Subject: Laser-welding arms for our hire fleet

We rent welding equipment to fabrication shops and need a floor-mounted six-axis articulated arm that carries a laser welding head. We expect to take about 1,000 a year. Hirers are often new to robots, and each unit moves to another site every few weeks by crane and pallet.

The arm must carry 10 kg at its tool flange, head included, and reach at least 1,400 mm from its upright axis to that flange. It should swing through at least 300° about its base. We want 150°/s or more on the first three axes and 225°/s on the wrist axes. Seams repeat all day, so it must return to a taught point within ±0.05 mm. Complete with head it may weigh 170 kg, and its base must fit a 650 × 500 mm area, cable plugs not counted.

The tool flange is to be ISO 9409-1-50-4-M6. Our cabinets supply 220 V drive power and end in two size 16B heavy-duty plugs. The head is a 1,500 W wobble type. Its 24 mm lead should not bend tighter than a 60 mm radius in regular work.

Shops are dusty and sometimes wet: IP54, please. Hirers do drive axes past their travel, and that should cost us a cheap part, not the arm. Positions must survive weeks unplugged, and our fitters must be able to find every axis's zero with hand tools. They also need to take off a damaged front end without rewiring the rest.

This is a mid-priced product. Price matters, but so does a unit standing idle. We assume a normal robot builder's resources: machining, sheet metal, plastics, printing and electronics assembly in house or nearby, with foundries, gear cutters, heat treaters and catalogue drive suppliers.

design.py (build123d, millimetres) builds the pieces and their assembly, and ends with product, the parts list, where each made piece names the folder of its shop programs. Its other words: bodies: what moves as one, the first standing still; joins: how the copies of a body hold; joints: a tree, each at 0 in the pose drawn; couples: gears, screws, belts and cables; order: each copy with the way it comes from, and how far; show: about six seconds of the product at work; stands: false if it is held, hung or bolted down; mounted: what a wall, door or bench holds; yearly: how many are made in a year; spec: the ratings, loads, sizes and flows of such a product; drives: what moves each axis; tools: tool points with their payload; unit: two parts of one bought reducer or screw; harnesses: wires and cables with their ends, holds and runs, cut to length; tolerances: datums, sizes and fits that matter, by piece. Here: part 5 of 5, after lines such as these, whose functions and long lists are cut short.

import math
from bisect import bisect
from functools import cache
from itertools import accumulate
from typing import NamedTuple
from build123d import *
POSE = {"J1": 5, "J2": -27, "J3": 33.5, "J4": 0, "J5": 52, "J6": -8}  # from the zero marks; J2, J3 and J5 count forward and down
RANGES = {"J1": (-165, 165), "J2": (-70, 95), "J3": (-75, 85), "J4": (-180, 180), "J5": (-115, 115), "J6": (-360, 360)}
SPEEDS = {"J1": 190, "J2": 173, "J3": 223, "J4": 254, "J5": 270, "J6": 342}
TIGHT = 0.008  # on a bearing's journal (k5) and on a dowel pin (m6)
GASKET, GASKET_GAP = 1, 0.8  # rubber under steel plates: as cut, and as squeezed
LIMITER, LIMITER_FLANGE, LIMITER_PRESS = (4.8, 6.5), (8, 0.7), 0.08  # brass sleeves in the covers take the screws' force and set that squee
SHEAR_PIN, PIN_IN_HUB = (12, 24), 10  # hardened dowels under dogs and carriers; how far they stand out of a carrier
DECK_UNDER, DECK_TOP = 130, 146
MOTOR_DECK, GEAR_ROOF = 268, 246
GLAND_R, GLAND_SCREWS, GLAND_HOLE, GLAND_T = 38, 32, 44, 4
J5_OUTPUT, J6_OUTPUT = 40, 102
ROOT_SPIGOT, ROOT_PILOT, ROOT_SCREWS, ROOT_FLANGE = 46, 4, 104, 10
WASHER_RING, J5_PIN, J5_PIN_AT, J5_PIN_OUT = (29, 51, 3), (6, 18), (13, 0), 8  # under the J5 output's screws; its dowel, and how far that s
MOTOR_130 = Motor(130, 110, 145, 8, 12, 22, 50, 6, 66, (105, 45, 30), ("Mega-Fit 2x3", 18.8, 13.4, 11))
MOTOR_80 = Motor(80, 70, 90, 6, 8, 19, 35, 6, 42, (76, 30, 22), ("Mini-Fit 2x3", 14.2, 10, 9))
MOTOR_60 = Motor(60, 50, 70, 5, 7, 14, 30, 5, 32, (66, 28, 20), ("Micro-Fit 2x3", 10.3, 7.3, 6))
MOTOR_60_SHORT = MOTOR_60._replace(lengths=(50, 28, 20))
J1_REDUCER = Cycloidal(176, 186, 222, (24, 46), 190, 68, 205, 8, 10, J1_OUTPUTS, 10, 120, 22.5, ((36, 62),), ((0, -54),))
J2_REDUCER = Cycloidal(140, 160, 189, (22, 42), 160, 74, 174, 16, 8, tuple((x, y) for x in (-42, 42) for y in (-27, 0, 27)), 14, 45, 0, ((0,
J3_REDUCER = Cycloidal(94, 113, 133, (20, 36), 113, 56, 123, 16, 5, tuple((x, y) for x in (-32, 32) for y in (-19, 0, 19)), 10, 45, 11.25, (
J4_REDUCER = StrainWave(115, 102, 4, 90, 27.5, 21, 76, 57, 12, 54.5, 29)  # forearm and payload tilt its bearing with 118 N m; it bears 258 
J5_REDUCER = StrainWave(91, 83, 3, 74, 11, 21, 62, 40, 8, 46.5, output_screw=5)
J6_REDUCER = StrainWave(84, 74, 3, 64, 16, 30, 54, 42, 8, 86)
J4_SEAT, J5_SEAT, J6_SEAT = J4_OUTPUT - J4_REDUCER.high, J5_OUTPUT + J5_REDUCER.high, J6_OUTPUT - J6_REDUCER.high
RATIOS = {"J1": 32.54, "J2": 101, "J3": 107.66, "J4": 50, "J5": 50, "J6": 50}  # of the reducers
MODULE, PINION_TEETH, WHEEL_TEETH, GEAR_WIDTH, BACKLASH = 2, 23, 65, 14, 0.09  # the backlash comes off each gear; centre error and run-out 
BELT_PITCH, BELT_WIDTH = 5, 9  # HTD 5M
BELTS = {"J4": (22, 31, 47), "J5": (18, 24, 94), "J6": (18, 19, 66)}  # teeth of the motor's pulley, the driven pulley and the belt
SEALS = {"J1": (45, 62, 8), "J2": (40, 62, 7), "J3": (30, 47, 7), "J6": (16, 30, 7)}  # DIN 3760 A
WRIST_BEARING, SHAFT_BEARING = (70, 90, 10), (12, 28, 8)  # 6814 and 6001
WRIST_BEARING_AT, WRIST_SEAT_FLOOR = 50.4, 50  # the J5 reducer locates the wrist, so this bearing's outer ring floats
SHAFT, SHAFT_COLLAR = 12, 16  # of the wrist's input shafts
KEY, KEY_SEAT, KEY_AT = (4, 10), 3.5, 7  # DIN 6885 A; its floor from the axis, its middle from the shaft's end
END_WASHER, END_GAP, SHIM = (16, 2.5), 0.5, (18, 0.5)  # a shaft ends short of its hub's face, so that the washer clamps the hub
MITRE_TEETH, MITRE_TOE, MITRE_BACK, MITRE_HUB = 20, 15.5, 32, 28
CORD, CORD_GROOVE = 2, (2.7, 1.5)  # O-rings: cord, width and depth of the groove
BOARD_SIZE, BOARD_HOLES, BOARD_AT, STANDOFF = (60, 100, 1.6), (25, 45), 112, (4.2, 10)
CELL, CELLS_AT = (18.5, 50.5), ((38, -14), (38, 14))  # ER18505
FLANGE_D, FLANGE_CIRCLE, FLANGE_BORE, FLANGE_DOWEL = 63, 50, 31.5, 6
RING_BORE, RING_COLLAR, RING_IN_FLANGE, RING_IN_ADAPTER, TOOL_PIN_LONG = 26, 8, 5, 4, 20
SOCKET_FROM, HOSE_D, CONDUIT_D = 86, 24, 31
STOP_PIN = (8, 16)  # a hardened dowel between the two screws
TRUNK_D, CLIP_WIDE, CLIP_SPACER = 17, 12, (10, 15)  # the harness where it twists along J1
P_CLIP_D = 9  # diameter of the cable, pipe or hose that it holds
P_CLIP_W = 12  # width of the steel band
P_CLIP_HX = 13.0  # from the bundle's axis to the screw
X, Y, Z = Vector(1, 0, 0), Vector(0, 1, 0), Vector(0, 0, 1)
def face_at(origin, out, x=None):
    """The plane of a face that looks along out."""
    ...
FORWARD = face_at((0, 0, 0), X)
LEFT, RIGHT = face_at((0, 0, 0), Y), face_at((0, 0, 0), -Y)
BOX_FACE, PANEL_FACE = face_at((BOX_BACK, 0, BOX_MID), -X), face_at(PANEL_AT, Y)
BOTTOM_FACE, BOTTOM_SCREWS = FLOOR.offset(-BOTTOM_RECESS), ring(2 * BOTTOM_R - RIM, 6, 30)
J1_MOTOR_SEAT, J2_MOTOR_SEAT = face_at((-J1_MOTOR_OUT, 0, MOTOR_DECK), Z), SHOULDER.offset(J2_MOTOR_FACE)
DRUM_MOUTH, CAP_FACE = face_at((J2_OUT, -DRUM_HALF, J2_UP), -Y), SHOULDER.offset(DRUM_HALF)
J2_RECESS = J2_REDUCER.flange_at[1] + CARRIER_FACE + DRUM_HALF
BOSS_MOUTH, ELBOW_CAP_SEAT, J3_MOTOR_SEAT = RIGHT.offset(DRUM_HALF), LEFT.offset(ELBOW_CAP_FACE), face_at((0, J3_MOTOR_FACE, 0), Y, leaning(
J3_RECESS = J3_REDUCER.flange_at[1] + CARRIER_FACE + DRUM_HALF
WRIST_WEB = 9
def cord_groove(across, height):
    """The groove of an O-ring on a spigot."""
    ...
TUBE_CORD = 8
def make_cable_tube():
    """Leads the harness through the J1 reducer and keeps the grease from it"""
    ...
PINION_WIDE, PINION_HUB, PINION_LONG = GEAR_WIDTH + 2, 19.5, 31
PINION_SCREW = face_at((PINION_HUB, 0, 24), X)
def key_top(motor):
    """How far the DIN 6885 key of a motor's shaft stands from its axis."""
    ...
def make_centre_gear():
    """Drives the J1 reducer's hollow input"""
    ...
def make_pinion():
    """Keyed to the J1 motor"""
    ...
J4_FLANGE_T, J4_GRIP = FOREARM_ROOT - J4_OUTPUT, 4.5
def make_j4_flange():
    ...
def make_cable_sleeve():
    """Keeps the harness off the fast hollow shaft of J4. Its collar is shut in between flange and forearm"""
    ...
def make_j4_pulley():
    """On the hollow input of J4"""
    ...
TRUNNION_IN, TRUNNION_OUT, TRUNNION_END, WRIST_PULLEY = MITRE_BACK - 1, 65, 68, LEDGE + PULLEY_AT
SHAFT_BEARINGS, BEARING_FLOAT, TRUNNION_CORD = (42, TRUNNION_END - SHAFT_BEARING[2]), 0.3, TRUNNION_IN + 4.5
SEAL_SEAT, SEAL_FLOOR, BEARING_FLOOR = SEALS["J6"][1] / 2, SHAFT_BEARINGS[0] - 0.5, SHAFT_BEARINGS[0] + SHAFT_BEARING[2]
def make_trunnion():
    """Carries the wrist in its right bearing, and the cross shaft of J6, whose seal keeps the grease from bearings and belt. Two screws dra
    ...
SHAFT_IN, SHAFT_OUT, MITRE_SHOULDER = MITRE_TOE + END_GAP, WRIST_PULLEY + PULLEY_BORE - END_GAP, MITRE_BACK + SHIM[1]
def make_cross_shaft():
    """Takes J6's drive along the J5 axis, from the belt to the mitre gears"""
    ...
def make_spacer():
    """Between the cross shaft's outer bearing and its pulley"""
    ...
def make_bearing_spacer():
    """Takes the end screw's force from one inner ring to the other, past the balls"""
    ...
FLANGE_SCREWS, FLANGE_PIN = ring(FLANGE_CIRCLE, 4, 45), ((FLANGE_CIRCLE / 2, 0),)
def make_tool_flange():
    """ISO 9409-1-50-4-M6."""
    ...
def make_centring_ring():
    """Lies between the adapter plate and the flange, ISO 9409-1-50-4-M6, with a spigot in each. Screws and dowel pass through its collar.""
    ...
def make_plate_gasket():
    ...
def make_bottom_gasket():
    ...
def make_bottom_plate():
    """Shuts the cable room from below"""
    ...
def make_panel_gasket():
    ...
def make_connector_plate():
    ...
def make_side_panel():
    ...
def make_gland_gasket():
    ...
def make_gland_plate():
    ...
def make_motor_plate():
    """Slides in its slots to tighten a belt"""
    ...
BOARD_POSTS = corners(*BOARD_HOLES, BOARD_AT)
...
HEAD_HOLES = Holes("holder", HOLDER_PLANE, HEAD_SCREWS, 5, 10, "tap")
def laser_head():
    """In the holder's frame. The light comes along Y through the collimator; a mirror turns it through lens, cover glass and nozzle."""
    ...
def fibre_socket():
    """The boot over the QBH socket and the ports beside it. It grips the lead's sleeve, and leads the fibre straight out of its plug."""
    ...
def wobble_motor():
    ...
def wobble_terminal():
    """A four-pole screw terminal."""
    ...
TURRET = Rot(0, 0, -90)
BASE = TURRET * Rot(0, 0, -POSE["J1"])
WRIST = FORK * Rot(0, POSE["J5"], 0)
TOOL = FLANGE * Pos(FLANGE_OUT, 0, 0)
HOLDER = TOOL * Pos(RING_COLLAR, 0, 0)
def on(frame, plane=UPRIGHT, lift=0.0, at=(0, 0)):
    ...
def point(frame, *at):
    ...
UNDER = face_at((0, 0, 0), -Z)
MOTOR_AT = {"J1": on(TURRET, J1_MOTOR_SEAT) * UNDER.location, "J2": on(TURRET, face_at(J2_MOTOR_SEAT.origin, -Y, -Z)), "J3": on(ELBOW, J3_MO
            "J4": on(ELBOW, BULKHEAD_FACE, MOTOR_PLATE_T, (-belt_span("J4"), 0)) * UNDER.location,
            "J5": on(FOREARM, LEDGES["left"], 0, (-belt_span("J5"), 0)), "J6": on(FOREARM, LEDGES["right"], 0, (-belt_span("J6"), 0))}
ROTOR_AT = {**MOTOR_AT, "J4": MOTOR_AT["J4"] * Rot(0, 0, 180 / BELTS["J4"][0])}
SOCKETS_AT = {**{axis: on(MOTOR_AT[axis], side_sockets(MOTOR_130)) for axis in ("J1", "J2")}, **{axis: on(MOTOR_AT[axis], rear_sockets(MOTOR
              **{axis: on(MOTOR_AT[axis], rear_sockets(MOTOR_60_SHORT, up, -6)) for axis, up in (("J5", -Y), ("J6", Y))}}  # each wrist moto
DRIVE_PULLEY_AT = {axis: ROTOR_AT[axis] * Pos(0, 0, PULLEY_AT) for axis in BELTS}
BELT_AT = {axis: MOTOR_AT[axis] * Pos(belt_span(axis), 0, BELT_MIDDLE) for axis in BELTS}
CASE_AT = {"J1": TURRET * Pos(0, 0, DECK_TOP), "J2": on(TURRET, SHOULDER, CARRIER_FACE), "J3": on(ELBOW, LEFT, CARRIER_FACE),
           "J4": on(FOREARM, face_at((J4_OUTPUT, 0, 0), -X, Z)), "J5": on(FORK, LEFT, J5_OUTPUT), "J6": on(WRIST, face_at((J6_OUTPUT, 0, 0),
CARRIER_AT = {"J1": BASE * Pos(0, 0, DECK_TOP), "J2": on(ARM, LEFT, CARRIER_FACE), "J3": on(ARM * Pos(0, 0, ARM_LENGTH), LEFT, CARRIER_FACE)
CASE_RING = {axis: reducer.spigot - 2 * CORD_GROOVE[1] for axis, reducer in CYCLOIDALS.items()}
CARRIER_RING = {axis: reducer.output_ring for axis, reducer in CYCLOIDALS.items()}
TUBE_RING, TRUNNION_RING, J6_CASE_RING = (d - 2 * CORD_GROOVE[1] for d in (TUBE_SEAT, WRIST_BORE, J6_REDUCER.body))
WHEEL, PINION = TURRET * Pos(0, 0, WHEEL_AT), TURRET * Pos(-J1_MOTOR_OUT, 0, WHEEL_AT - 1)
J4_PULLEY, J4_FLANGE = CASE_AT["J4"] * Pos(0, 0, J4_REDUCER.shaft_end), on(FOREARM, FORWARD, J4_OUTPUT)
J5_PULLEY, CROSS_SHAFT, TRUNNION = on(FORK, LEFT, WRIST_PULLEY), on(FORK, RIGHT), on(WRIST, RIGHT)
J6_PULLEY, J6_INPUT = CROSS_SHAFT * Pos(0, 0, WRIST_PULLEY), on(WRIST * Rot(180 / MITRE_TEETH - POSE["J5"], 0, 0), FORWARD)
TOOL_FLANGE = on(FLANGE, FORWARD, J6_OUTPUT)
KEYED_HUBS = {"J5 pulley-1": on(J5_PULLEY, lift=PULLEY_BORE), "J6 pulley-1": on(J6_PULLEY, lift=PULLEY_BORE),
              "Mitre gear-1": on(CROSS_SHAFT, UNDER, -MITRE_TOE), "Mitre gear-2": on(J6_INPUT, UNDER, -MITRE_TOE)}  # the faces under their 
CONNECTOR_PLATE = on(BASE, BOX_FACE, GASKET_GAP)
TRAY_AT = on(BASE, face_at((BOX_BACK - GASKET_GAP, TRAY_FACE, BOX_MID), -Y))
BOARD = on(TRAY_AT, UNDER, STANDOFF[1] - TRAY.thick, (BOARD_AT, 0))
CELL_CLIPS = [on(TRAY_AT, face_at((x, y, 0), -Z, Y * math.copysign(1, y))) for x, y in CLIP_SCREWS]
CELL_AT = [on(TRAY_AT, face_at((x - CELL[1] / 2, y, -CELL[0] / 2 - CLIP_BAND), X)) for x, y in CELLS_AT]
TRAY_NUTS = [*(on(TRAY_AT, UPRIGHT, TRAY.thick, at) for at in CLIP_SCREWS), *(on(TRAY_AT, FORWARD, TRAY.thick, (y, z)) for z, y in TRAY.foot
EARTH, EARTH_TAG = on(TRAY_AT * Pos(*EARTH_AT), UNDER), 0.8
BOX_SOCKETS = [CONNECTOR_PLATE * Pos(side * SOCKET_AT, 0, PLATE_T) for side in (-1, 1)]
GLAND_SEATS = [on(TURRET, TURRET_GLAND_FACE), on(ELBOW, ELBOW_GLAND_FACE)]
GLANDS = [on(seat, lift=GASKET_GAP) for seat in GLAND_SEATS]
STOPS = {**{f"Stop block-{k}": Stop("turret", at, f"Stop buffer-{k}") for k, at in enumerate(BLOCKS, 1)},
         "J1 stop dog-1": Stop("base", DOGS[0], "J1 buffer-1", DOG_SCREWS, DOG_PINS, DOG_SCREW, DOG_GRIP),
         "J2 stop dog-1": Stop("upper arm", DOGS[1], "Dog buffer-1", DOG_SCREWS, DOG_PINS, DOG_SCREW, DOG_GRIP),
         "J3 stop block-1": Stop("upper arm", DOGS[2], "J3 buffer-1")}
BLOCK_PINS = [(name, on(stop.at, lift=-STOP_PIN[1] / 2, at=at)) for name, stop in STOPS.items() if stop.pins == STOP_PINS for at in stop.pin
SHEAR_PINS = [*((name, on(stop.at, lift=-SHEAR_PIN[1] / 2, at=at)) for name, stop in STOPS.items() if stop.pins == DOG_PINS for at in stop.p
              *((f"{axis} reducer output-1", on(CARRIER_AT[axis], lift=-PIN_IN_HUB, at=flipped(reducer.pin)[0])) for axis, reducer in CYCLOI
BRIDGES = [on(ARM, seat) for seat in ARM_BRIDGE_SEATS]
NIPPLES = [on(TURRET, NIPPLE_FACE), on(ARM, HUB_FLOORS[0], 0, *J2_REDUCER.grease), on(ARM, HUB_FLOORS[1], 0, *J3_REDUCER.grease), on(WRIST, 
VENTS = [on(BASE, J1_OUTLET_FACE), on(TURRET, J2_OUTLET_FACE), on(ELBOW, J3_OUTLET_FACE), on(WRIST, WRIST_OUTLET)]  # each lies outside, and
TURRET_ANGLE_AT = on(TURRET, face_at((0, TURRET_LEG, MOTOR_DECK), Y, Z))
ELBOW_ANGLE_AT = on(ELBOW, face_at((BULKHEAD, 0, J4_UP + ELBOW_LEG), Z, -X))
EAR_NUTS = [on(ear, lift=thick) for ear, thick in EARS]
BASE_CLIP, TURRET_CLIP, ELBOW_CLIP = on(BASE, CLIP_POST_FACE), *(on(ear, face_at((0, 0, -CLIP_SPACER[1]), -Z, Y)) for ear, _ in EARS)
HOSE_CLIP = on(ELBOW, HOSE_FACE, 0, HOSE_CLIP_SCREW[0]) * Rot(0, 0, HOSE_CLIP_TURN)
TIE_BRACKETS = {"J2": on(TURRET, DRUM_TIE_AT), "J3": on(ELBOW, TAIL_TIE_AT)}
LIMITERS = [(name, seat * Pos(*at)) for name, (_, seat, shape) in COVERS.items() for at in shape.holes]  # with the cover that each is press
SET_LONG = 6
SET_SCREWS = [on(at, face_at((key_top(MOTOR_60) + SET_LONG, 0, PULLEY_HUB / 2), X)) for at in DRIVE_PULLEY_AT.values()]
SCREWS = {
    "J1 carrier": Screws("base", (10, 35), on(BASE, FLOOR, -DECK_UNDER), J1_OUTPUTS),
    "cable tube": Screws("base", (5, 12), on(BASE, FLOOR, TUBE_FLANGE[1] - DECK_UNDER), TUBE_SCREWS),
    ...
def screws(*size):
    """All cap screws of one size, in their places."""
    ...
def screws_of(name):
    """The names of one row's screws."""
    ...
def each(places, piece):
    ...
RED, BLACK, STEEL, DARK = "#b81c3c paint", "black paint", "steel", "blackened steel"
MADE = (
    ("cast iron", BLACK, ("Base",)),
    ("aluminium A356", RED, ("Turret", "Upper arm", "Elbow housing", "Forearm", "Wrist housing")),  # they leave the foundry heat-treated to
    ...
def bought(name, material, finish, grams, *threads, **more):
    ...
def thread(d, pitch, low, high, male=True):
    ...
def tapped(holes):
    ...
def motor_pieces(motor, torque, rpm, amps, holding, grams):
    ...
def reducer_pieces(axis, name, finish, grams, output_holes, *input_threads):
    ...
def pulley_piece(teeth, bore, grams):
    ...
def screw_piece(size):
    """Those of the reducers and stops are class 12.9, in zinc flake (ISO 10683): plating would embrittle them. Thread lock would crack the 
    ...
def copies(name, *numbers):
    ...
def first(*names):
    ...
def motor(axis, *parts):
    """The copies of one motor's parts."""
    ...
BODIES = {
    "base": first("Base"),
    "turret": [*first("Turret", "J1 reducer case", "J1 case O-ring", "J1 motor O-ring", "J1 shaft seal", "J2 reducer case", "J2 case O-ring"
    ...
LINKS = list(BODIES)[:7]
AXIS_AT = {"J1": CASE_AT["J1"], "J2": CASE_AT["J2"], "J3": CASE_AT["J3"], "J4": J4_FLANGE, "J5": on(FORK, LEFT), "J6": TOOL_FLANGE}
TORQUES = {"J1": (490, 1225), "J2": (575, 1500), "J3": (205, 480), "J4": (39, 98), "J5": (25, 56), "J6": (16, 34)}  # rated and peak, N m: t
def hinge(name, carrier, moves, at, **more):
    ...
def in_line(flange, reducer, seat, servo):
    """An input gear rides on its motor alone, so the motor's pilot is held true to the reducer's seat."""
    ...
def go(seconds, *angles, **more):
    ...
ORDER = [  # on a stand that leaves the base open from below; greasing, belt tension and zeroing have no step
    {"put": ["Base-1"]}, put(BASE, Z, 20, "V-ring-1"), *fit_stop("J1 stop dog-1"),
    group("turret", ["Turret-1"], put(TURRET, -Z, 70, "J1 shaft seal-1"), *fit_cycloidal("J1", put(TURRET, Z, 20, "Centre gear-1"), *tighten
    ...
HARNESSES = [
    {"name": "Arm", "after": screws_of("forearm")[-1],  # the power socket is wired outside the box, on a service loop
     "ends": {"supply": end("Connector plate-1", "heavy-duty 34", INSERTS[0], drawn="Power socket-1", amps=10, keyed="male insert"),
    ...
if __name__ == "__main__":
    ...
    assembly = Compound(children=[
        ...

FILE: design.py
        *each([MOTOR_AT["J5"], MOTOR_AT["J6"]], encoder(MOTOR_60_SHORT)),  # Motor 200 W encoder
        *each([SOCKETS_AT["J5"], SOCKETS_AT["J6"]], socket_block(MOTOR_60_SHORT)),  # Motor 200 W sockets

        CASE_AT["J1"] * cycloidal_case(J1_REDUCER),  # J1 reducer case-1
        CARRIER_AT["J1"] * cycloidal_carrier(J1_REDUCER, J1_CARRIER_BORE),  # J1 reducer output-1
        CASE_AT["J1"] * hollow_input(),  # J1 reducer input-1
        WHEEL * make_centre_gear(),  # Centre gear-1
        PINION * make_pinion(),  # Pinion-1
        on(PINION, PINION_SCREW, key_top(MOTOR_130) + SET_LONG - PINION_HUB) * set_screw(5, SET_LONG),  # Set screw M5-1
        BASE * Pos(0, 0, DECK_UNDER) * make_cable_tube(),  # Cable tube-1
        BASE * Pos(0, 0, DECK_UNDER + TUBE_CORD) * o_ring(TUBE_RING),  # Tube O-ring-1
        on(TURRET, UNDER, -GEAR_ROOF - SEALS["J1"][2]) * shaft_seal("J1"),  # J1 shaft seal-1
        on(CASE_AT["J1"], lift=case_cord(J1_REDUCER)) * o_ring(CASE_RING["J1"]),  # J1 case O-ring-1
        on(MOTOR_AT["J1"], lift=CORD_GROOVE[1] / 2) * o_ring(MOTOR_130.pilot),  # J1 motor O-ring-1
        on(CARRIER_AT["J1"], lift=CORD_GROOVE[1] / 2) * o_ring(CARRIER_RING["J1"]),  # J1 output O-ring-1

        CASE_AT["J2"] * cycloidal_case(J2_REDUCER),  # J2 reducer case-1
        CARRIER_AT["J2"] * cycloidal_carrier(J2_REDUCER, plain_bore(J2_REDUCER, "J2")),  # J2 reducer output-1
        ROTOR_AT["J2"] * input_gear(MOTOR_130, "J2"),  # J2 reducer input-1
        on(MOTOR_AT["J2"], lift=pilot_height(MOTOR_130) + 2) * shaft_seal("J2"),  # J2 shaft seal-1
        on(CASE_AT["J2"], lift=case_cord(J2_REDUCER)) * o_ring(CASE_RING["J2"]),  # J2 case O-ring-1
        on(CARRIER_AT["J2"], lift=CORD_GROOVE[1] / 2) * o_ring(CARRIER_RING["J2"]),  # J2 output O-ring-1

        CASE_AT["J3"] * cycloidal_case(J3_REDUCER),  # J3 reducer case-1
        CARRIER_AT["J3"] * cycloidal_carrier(J3_REDUCER, plain_bore(J3_REDUCER, "J3")),  # J3 reducer output-1
        ROTOR_AT["J3"] * input_gear(MOTOR_80, "J3"),  # J3 reducer input-1
        on(MOTOR_AT["J3"], lift=pilot_height(MOTOR_80) + 2) * shaft_seal("J3"),  # J3 shaft seal-1
        on(CASE_AT["J3"], lift=case_cord(J3_REDUCER)) * o_ring(CASE_RING["J3"]),  # J3 case O-ring-1
        on(CARRIER_AT["J3"], lift=CORD_GROOVE[1] / 2) * o_ring(CARRIER_RING["J3"]),  # J3 output O-ring-1

        CASE_AT["J4"] * wave_case(J4_REDUCER),  # J4 reducer case-1
        CASE_AT["J4"] * wave_output(J4_REDUCER),  # J4 reducer output-1

        CASE_AT["J4"] * wave_generator(J4_REDUCER),  # J4 reducer input-1
        J4_PULLEY * make_j4_pulley(),  # J4 pulley-1
        DRIVE_PULLEY_AT["J4"] * motor_pulley(BELTS["J4"][0]),  # J4 motor pulley-1
        BELT_AT["J4"] * belt("J4"),  # J4 belt-1
        J4_FLANGE * make_j4_flange(),  # J4 flange-1
        on(J4_FLANGE, lift=J4_FLANGE_T + ROOT_PILOT) * make_cable_sleeve(),  # Cable sleeve-1
        *each([MOTOR_AT[axis] for axis in BELTS], make_motor_plate()),  # Motor plate

        CASE_AT["J5"] * wave_case(J5_REDUCER),  # J5 reducer case-1
        on(WRIST, LEFT, J5_OUTPUT) * wave_output(J5_REDUCER, face_groove(J5_OUTPUT_RING), J5_PIN_HOLE),  # J5 reducer output-1
        on(WRIST, LEFT, J5_OUTPUT - J5_PIN_OUT, J5_PIN_AT) * dowel_pin(J5_PIN[0] + TIGHT, J5_PIN[1]),  # J5 dowel-1
        on(TRUNNION, lift=WRIST_WEB - J5_OUTPUT) * make_j5_washer_ring(),  # J5 washer ring-1
        on(WRIST, LEFT, J5_OUTPUT + CORD_GROOVE[1] / 2) * o_ring(J5_OUTPUT_RING),  # J5 output O-ring-1
        CASE_AT["J5"] * wave_generator(J5_REDUCER, WRIST_PULLEY - J5_OUTPUT),  # J5 reducer input-1
        J5_PULLEY * driven_pulley(BELTS["J5"][1]),  # J5 pulley-1
        *each([DRIVE_PULLEY_AT["J5"], DRIVE_PULLEY_AT["J6"]], motor_pulley(BELTS["J5"][0])),  # Wrist motor pulley
        BELT_AT["J5"] * belt("J5"),  # J5 belt-1
        on(TRUNNION, lift=WRIST_BEARING_AT) * bearing_ring(WRIST_BEARING, True),  # Wrist bearing outer ring-1
        on(TRUNNION, lift=WRIST_BEARING_AT) * bearing_ring(WRIST_BEARING, False),  # Wrist bearing inner ring-1
        TRUNNION * make_trunnion(),  # Trunnion-1
        on(TRUNNION, lift=TRUNNION_CORD) * o_ring(TRUNNION_RING),  # Trunnion O-ring-1

        BELT_AT["J6"] * belt("J6"),  # J6 belt-1
        J6_PULLEY * driven_pulley(BELTS["J6"][1]),  # J6 pulley-1
        CROSS_SHAFT * make_cross_shaft(),  # Cross shaft-1
        on(TRUNNION, UNDER, -SEAL_FLOOR) * shaft_seal("J6"),  # J6 shaft seal-1
        CROSS_SHAFT * make_spacer(),  # Spacer-1
        CROSS_SHAFT * make_bearing_spacer(),  # Bearing spacer-1
        *each([on(TRUNNION, lift=z) for z in SHAFT_BEARINGS], bearing_ring(SHAFT_BEARING, True)),  # Shaft bearing outer ring
        *each([on(TRUNNION, lift=z) for z in SHAFT_BEARINGS], bearing_ring(SHAFT_BEARING, False)),  # Shaft bearing inner ring
        *each([CROSS_SHAFT, J6_INPUT], mitre_gear()),  # Mitre gear
        *each([on(at, lift=MITRE_BACK) for at in (CROSS_SHAFT, J6_INPUT)], band(SHAFT + 0.1, SHIM[0], 0, SHIM[1])),  # Shim
        *each([on(at, face_at((KEY_SEAT, 0, -END_GAP - KEY_AT), X, Z)) for at in KEYED_HUBS.values()], parallel_key()),  # Key
        *each(KEYED_HUBS.values(), make_end_washer()),  # End washer
        CASE_AT["J6"] * (wave_case(J6_REDUCER) - cord_groove(J6_REDUCER.body, J6_CASE_CORD)),  # J6 reducer case-1
        on(CASE_AT["J6"], lift=J6_CASE_CORD) * o_ring(J6_CASE_RING),  # J6 case O-ring-1
        CASE_AT["J6"] * Rot(0, 0, -POSE["J6"]) * wave_output(J6_REDUCER),  # J6 reducer output-1
        on(J6_INPUT, UNDER, -J6_OUTPUT) * wave_generator(J6_REDUCER, J6_OUTPUT - MITRE_SHOULDER),  # J6 reducer input-1
        TOOL_FLANGE * make_tool_flange(),  # Tool flange-1
        on(WRIST, ZERO_BLOCK_PLANE) * make_j6_zero_block(),  # J6 zero block-1

        on(HOLDER, ADAPTER_PLANE) * make_adapter_plate(),  # Adapter plate-1
        on(TOOL, FORWARD) * make_centring_ring(),  # Centring ring-1
        on(HOLDER, HOLDER_PLANE) * make_holder_plate(),  # Holder plate-1
        on(HOLDER, GUSSET_PLANE) * make_gusset(),  # Gusset-1
        on(TOOL, FORWARD, -FLANGE_DOWEL, FLANGE_PIN[0]) * dowel_pin(FLANGE_DOWEL + TIGHT, TOOL_PIN_LONG),  # Dowel pin-1
        HOLDER * laser_head(),  # Laser head-1
        HOLDER * fibre_socket(),  # Laser head fibre socket-1
        HOLDER * wobble_motor(),  # Laser head wobble drive-1
        HOLDER * wobble_terminal(),  # Laser head terminal-1
        HOSE_CLIP * p_clip(HOSE_D, 15, 6),  # Hose clip-1

        CONNECTOR_PLATE * make_connector_plate(),  # Connector plate-1
        on(BASE, BOX_FACE) * make_plate_gasket(),  # Plate gasket-1
        on(BASE, PANEL_FACE, GASKET_GAP) * make_side_panel(),  # Side panel-1
        on(BASE, PANEL_FACE) * make_panel_gasket(),  # Panel gasket-1
        on(BASE, BOTTOM_FACE, GASKET_GAP) * make_bottom_plate(),  # Bottom plate-1
        on(BASE, BOTTOM_FACE) * make_bottom_gasket(),  # Bottom gasket-1
        BOX_SOCKETS[0] * heavy_duty_socket(),  # Power socket-1
        BOX_SOCKETS[1] * heavy_duty_socket(),  # Encoder socket-1
        BOX_SOCKETS[0] * socket_gasket(),  # Power socket gasket-1
        BOX_SOCKETS[1] * socket_gasket(),  # Encoder socket gasket-1
        TRAY_AT * make_battery_tray(),  # Battery tray-1
        BOARD * make_encoder_board(),  # Encoder board-1
        *each([on(TRAY_AT, UNDER, -TRAY.thick, at) for at in BOARD_POSTS], band(3, STANDOFF[0], 0, STANDOFF[1])),  # Standoff
        *each(TRAY_NUTS + EAR_NUTS, clinch_nut()),  # Clinch nut
        on(EARTH, lift=-TRAY.thick) * band(0, 4, 0, 12),  # Earth stud-1
        on(EARTH, lift=EARTH_TAG) * nut(4, 7, 3.2),  # Earth nut-1
        *each(CELL_AT, band(0, CELL[0], 0, CELL[1])),  # Backup cell
        *each(CELL_CLIPS, p_clip(CELL[0], CLIP_WIDE, 5)),  # Cell clip
        TURRET_ANGLE_AT * make_turret_bracket(),  # Turret bracket-1
        ELBOW_ANGLE_AT * make_elbow_bracket(),  # Elbow bracket-1
        *each(TIE_BRACKETS.values(), make_tie_bracket()),  # Tie bracket
        *each([BASE_CLIP, TURRET_CLIP], p_clip(TRUNK_D, CLIP_WIDE, 5)),  # Trunk clip
        ELBOW_CLIP * Pos(-P_CLIP_HX, 0) * make_p_clip_band(),  # Branch clip-1
        ELBOW_CLIP * Pos(-P_CLIP_HX, 0) * make_p_clip_liner(),  # Branch clip liner-1
        *each([on(at, UNDER) for at in (TURRET_CLIP, ELBOW_CLIP)], band(5.3, CLIP_SPACER[0], 0, CLIP_SPACER[1])),  # Clip spacer
        *each(BRIDGES, make_tie_bridge()),  # Tie bridge
        *each(GLAND_SEATS, make_gland_gasket()),  # Gland gasket
        *each(GLANDS, make_gland_plate()),  # Gland plate
        *each([on(at, lift=GLAND_T) for at in GLANDS], conduit_fitting()),  # Conduit fitting
        *each([on(at, UNDER) for at in GLANDS], nut(32, 36, 5)),  # Lock nut
        *each(NIPPLES, grease_nipple()),  # Grease nipple
        *each(VENTS, screw_plug()),  # Vent plug

        *each(SET_SCREWS, set_screw(4, SET_LONG)),  # Set screw M4
        *screws(3, 8),  # Screw M3x8
        *screws(3, 16),  # Screw M3x16
        *screws(3, 20),  # Screw M3x20
        *screws(4, 8),  # Screw M4x8
        *screws(4, 10),  # Screw M4x10
        *screws(4, 12),  # Screw M4x12
        *screws(4, 16),  # Screw M4x16
        *screws(4, 30),  # Screw M4x30
        *screws(5, 8),  # Screw M5x8
        *screws(5, 10),  # Screw M5x10
        *screws(5, 12),  # Screw M5x12
        *screws(5, 16),  # Screw M5x16
        *screws(5, 20),  # Screw M5x20
        *screws(5, 25),  # Screw M5x25
        *screws(6, 10),  # Screw M6x10
        *screws(6, 20),  # Screw M6x20
        *screws(6, 25),  # Screw M6x25
        *screws(6, 50),  # Screw M6x50
        *screws(8, 25),  # Screw M8x25
        *screws(8, 35),  # Screw M8x35
        *screws(10, 25),  # Screw M10x25
        *screws(10, 35),  # Screw M10x35
        *screws(10, 40),  # Screw M10x40
        *screws(10, 60),  # Screw M10x60
        *screws(14, 80),  # Screw M14x80
    ])

LASER_HEAD = "fibre laser wobble welding head, 1500 W, QBH"
CLIP_NAME = "P-clip {} mm, band {} wide, rubber-lined steel, M5"
SHAFT_BEARING_NAME = "ball bearing 6001-2RS, 12 x 28 x 8"
WRIST_BEARING_NAME = "thin-section ball bearing 6814-2RS, 70 x 90 x 10"
product = {
    "name": "Six-axis welding robot arm",
    "yearly": 1000,
    "pieces": {
        **{name: {"folder": name.lower().replace(" ", "_"), "material": material, "finish": finish} for material, finish, names in MADE for name in names},
        **motor_pieces(MOTOR_130, 7.16, (2000, 3000), 7.5, 12, (4970, 1900, 1200, 250, 30)),
        **motor_pieces(MOTOR_80, 2.39, (3000, 4500), 4.2, 3.2, (1585, 650, 550, 130, 15)),
        **motor_pieces(MOTOR_60, 1.27, (3000, 5000), 2.6, 1.5, (885, 330, 330, 90, 15)),
        **motor_pieces(MOTOR_60_SHORT, 0.64, (3000, 5000), 1.6, 1.5, (605, 230, 330, 90, 15)),
        **reducer_pieces("J1", "hollow cycloidal reducer, size 50C, 32.54:1", STEEL, (3400, 10250, 950), carrier_holes(J1_REDUCER), *tapped(J1_HUB_HOLES)),
        **reducer_pieces("J2", "cycloidal reducer, size 80N, 101:1, 784 N m, 1960 N m peak, output tapped 6 x M14 to order, with input gear", STEEL, (2900, 6000, 400), carrier_holes(J2_REDUCER)),
        **reducer_pieces("J3", "cycloidal reducer, size 25N, 107.66:1, 245 N m, 612 N m peak, with input gear", STEEL, (1350, 2450, 190), carrier_holes(J3_REDUCER)),
        **reducer_pieces("J4", "hollow shaft strain wave reducer, size 25, 50:1", STEEL, (900, 550, 650), wave_holes(J4_REDUCER), *tapped(J4_HUB_HOLES)),
        **reducer_pieces("J5", "strain wave reducer with keyed input shaft, size 20, 50:1", STEEL, (600, 450, 350), wave_holes(J5_REDUCER), *tapped(wave_shaft_end(J5_REDUCER)[1])),
        **reducer_pieces("J6", "strain wave reducer with keyed input shaft, size 17, 50:1", DARK, (420, 280, 200), wave_holes(J6_REDUCER), *tapped(wave_shaft_end(J6_REDUCER)[1])),
        "J4 motor pulley": pulley_piece(BELTS["J4"][0], MOTOR_60.shaft, 30),
        "Wrist motor pulley": pulley_piece(BELTS["J5"][0], MOTOR_60.shaft, 20),
        "J5 pulley": pulley_piece(BELTS["J5"][1], SHAFT, 38),
        "J6 pulley": pulley_piece(BELTS["J6"][1], SHAFT, 25),
        **{f"{axis} belt": bought(f"timing belt round-tooth 5 mm, {BELT_WIDTH} wide, endless, {teeth * BELT_PITCH} long, {teeth} teeth", "rubber", "black rubber", round(0.153 * teeth, 1), flexible=True)
           for axis, (_, _, teeth) in BELTS.items()},
        "Mitre gear": bought(f"hardened mitre gear, module {MODULE}, {MITRE_TEETH} teeth, bore {SHAFT}, keyway", STEEL, STEEL, 86),
        "Shim": bought("shim ring {} x {} x {}, steel, DIN 988".format(SHAFT, *SHIM), STEEL, STEEL, 0.555),  # picked in steps of 0.1 to set the mesh
        "Key": bought("parallel key DIN6885 A {0} x {0} x {1}, steel C45".format(*KEY), STEEL, STEEL, 1.15),
        "Shear pin": bought("hardened dowel pin {} m6 x {}, steel, ISO 8734".format(*SHEAR_PIN), STEEL, STEEL, 21.3),
        "Stop pin": bought("hardened dowel pin {} m6 x {}, steel, ISO 8734".format(*STOP_PIN), STEEL, STEEL, 6.3),
        "J5 dowel": bought("hardened dowel pin {} m6 x {}, steel, ISO 8734".format(*J5_PIN), STEEL, STEEL, 4),
        "Limiter": bought(f"flanged compression limiter for M4, knurled brass, {LIMITER[0]} x {LIMITER[1]} x {COVER_GRIP:g}", "brass", "brass", 0.74),
        "Wrist bearing outer ring": bought(WRIST_BEARING_NAME, STEEL, STEEL, 88),
        "Wrist bearing inner ring": bought(WRIST_BEARING_NAME, STEEL, STEEL, 46),
        "Shaft bearing outer ring": bought(SHAFT_BEARING_NAME, STEEL, STEEL, 15),
        "Shaft bearing inner ring": bought(SHAFT_BEARING_NAME, STEEL, STEEL, 6),
        **{f"{axis} shaft seal": bought("rotary shaft seal {} x {} x {}, type A, nbr".format(*SEALS[axis]), "rubber NBR", "black rubber", grams) for axis, grams in (("J1", 22), ("J2", 24), ("J3", 14), ("J6", 7.8))},
        **{f"{axis} case O-ring": tight_ring(root) for axis, root in CASE_RING.items()},
        **{f"{axis} output O-ring": {"bought": f"ORING {bore:g}x{CORD}"} for axis, bore in CARRIER_RING.items()},
        "J1 motor O-ring": {"bought": f"ORING {MOTOR_130.pilot}x{CORD}"},
        "J5 output O-ring": {"bought": f"ORING {J5_OUTPUT_RING}x{CORD}"},
        **{f"{name} O-ring": tight_ring(root) for name, root in (("Tube", TUBE_RING), ("Trunnion", TRUNNION_RING), ("J6 case", J6_CASE_RING))},
        "V-ring": bought("V-ring seal VL-250, for seats of 235 to 265, nbr", "rubber NBR", "black rubber", 20),
        "Grease nipple": bought("conical lubrication nipple, M8x1, short", STEEL, "zinc steel", 4.4, thread(8, 1, -5.5, 0)),
        "Vent plug": bought("taper screw plug DIN906 M8x1, steel, hexagon socket 4", STEEL, "zinc steel", 2.5, thread(8, 1, -8, 0)),
        "Conduit fitting": bought("conduit fitting M32x1.5, straight, IP66", "PA6", "black plastic", 20, thread(32, 1.5, -11, 0)),
        "Lock nut": bought("lock nut M32x1.5, nickel-plated brass", "brass", "chrome", 13, thread(32, 1.5, 0, 5, male=False)),
        **{f"{kind} socket{part}": bought(f"heavy-duty bulkhead connector 16B, 250 V, {insert}", *look)
           for kind, insert in (("Power", "modular, 6 pins 40 A + 8 pins 16 A + 20 pins 10 A + leading PE, male"), ("Encoder", "40 pins 10 A + PE, female"))
           for part, *look in (("", "aluminium", "grey paint", 288), (" gasket", "rubber NBR", "black rubber", 2))},
        "Backup cell": bought("primary cell ER18505, 3.6 V 4 Ah, with leads", STEEL, "purple plastic", 30),
        "Cell clip": bought(CLIP_NAME.format(CELL[0], CLIP_WIDE), STEEL, "black rubber", 12),
        "Trunk clip": bought(CLIP_NAME.format(TRUNK_D, CLIP_WIDE), STEEL, "black rubber", 11),
        "Branch clip": bought(CLIP_NAME.format(P_CLIP_D, P_CLIP_W), "zinc steel", "zinc steel", 5.2),
        "Branch clip liner": bought(CLIP_NAME.format(P_CLIP_D, P_CLIP_W), "rubber", "black rubber", 1.0, flexible=True),
        "Clip spacer": bought("round spacer 5.3 x {} x {}, aluminium".format(*CLIP_SPACER), "aluminium", "aluminium", 2.3),
        "Hose clip": bought(f"hose clip, P-type, {HOSE_D} mm, band 15 wide, rubber-lined steel, M6", STEEL, "zinc steel", 20),
        "Laser head": bought(LASER_HEAD, "aluminium", "aluminium", 830, *tapped(HEAD_HOLES)),
        "Laser head fibre socket": bought(LASER_HEAD, "aluminium", BLACK, 70),
        "Laser head wobble drive": bought(LASER_HEAD, "aluminium", "aluminium", 280),
        "Laser head terminal": bought(LASER_HEAD, "PA6", "#1c6b3a plastic", 12),
        "Dowel pin": {"bought": f"ISO2338 {FLANGE_DOWEL}x{TOOL_PIN_LONG}"},
        "Standoff": {"bought": f"STANDOFF M3x{STANDOFF[1]}"},
        "Clinch nut": {"bought": "CLINCH M5"},
        "Earth stud": {"bought": "STUD M4x12"},
        "Earth nut": {"bought": "ISO4032 M4 with thread lock"},
        **{f"Set screw M{d}": {"bought": f"ISO4026 M{d}x{SET_LONG} with thread lock"} for d in (4, 5)},
        **{"Screw M{}x{}".format(*row.size): screw_piece(row.size) for row in SCREWS.values()},
    },
    "bodies": {body: names + [name for row in SCREWS if SCREWS[row].body == body for name in screws_of(row)] for body, names in BODIES.items()},
    "joins": [
        *([name, stop.buffer, "glue"] for name, stop in STOPS.items()),
        *([f"Shear pin-{k}", name, "press"] for k, (name, _) in enumerate(SHEAR_PINS, 1)),  # each is also shut in between two blind holes
        *([f"Stop pin-{k}", name, "press"] for k, (name, _) in enumerate(BLOCK_PINS, 1)),
        ["V-ring-1", "Base-1", "press"], ["Clinch nut-5", "Turret bracket-1", "press"], ["Clinch nut-6", "Elbow bracket-1", "press"],
        *([name, "Battery tray-1", "press"] for name in (*copies("Clinch nut", 1, 2, 3, 4), *copies("Standoff", 1, 2, 3, 4), "Earth stud-1")),  # self-clinching: the sheet flows into their grooves
        *([f"Cell clip-{k}", f"Backup cell-{k}", "clamp"] for k in (1, 2)),
        ["J1 shaft seal-1", "Turret-1", "press"], ["J2 shaft seal-1", "Turret-1", "press"], ["J3 shaft seal-1", "Elbow housing-1", "press"], ["J6 shaft seal-1", "Trunnion-1", "press"],
        *([f"Limiter-{k}", name, "press"] for k, (name, _) in enumerate(LIMITERS, 1)),
        ["J5 dowel-1", "J5 reducer output-1", "press"], ["Rating plate-1", "Elbow housing-1", "glue"],
        *([f"Shaft bearing inner ring-{k}", "Cross shaft-1", "press"] for k in (1, 2)),
        ["Dowel pin-1", "Adapter plate-1", "press"],  # m6 in H7, and shut in between two blind holes
        ["Wrist bearing inner ring-1", "Trunnion-1", "glue"], ["Centring ring-1", "Adapter plate-1", "glue"],  # medium-strength retaining compound
        *([f"Shaft bearing outer ring-{k}", "Trunnion-1", "glue"] for k in (1, 2)),
    ],
    "joints": [  # the bare arm's ranges; J1 to J3 have stops beyond them, and the controller keeps the tool off turret and base
        *(hinge(axis, LINKS[k], LINKS[k + 1], at, range=[end - POSE[axis] for end in RANGES[axis]]) for k, (axis, at) in enumerate(AXIS_AT.items())),
        *(hinge(body, carrier, body, at) for body, carrier, at in (("J1 input", "turret", WHEEL), ("J4 input", "elbow", J4_PULLEY), ("J5 input", "forearm", J5_PULLEY),
                                                                    ("J6 input", "wrist", on(J6_INPUT, lift=J6_SEAT)), ("cross shaft", "wrist", on(CROSS_SHAFT, lift=WRIST_BEARING_AT)))),
        *(hinge(f"{axis} rotor", SCREWS[f"{axis} motor"].body, f"{axis} rotor", at) for axis, at in MOTOR_AT.items()),
    ],
    "couples": [
        *({"follows": follower, "drive": axis, "ratio": sign * RATIOS[axis], "between": first(f"{axis} reducer input", f"{axis} reducer output"), "unit": True}
          for axis, follower, sign in (("J1", "J1 input", -1), ("J2", "J2 rotor", -1), ("J3", "J3 rotor", 1), ("J4", "J4 input", 1), ("J5", "J5 input", -1), ("J6", "J6 input", -1))),
        {"follows": "J1 rotor", "drive": "J1 input", "ratio": WHEEL_TEETH / PINION_TEETH, "between": ["Pinion-1", "Centre gear-1"]},
        {"follows": "J4 rotor", "drive": "J4 input", "between": ["J4 motor pulley-1", "J4 pulley-1"], "belt": "J4 belt-1"},
        {"follows": "J5 rotor", "drive": "J5 input", "between": ["Wrist motor pulley-1", "J5 pulley-1"], "belt": "J5 belt-1"},
        {"follows": "cross shaft", "drive": "J6 input", "ratio": -1, "between": ["Mitre gear-1", "Mitre gear-2"]},
        {"follows": "J6 rotor", "drive": "cross shaft", "between": ["Wrist motor pulley-2", "J6 pulley-1"], "belt": "J6 belt-1"},  # the belt passes J5, so this rotor also turns with J5
    ],
    "drives": [{"joint": axis, "by": motor(axis, "stator", "rotor"), "rated": rated, "peak": peak, "speed": SPEEDS[axis], "brake": True, **({"with": "J5"} if axis == "J6" else {})}
               for axis, (rated, peak) in TORQUES.items()],
    "tools": [{"on": "Tool flange-1", "at": point(TOOL), "payload_kg": 10}],  # the welding head and its holder take 2 kg of it
    "harnesses": HARNESSES,
    "tolerances": {"Turret": in_line(DRUM_MOUTH.offset(-J2_RECESS), J2_REDUCER, J2_MOTOR_SEAT, MOTOR_130),
                   "Elbow housing": in_line(BOSS_MOUTH.offset(-J3_RECESS), J3_REDUCER, J3_MOTOR_SEAT, MOTOR_80)},
    "order": ORDER,
    "show": [
        go(0.9, -109, 44, -29, 33, -10, -41), go(0.3, -109, 55, -29, 33, -16, -41),
        *(go(0.5, *angles, steady=True) for angles in ((-96, 52, -25, 26, -23, -24), (-83, 54, -28, 13, -26, -1), (-71, 61, -38, -1, -23, 22))),
        go(0.3, -71, 44, -38, -1, -10, 22), go(1, 66, 44, -33, 34, -5, -46), go(0.3, 66, 57, -33, 34, -13, -46),
        *(go(0.5, *angles, steady=True) for angles in ((79, 52, -26, 30, -20, -32), (92, 52, -26, 19, -25, -11))),
        go(0.8, 0, 0, 0, 0, 0, 0),
    ],
    "stands": False,
    "mounted": ["Base-1"],
    "spec": {"grams": 154000, "volts": 220, "ip": 54, "mates": [["Tool flange-1", f"PCD {FLANGE_CIRCLE}"]]},
}
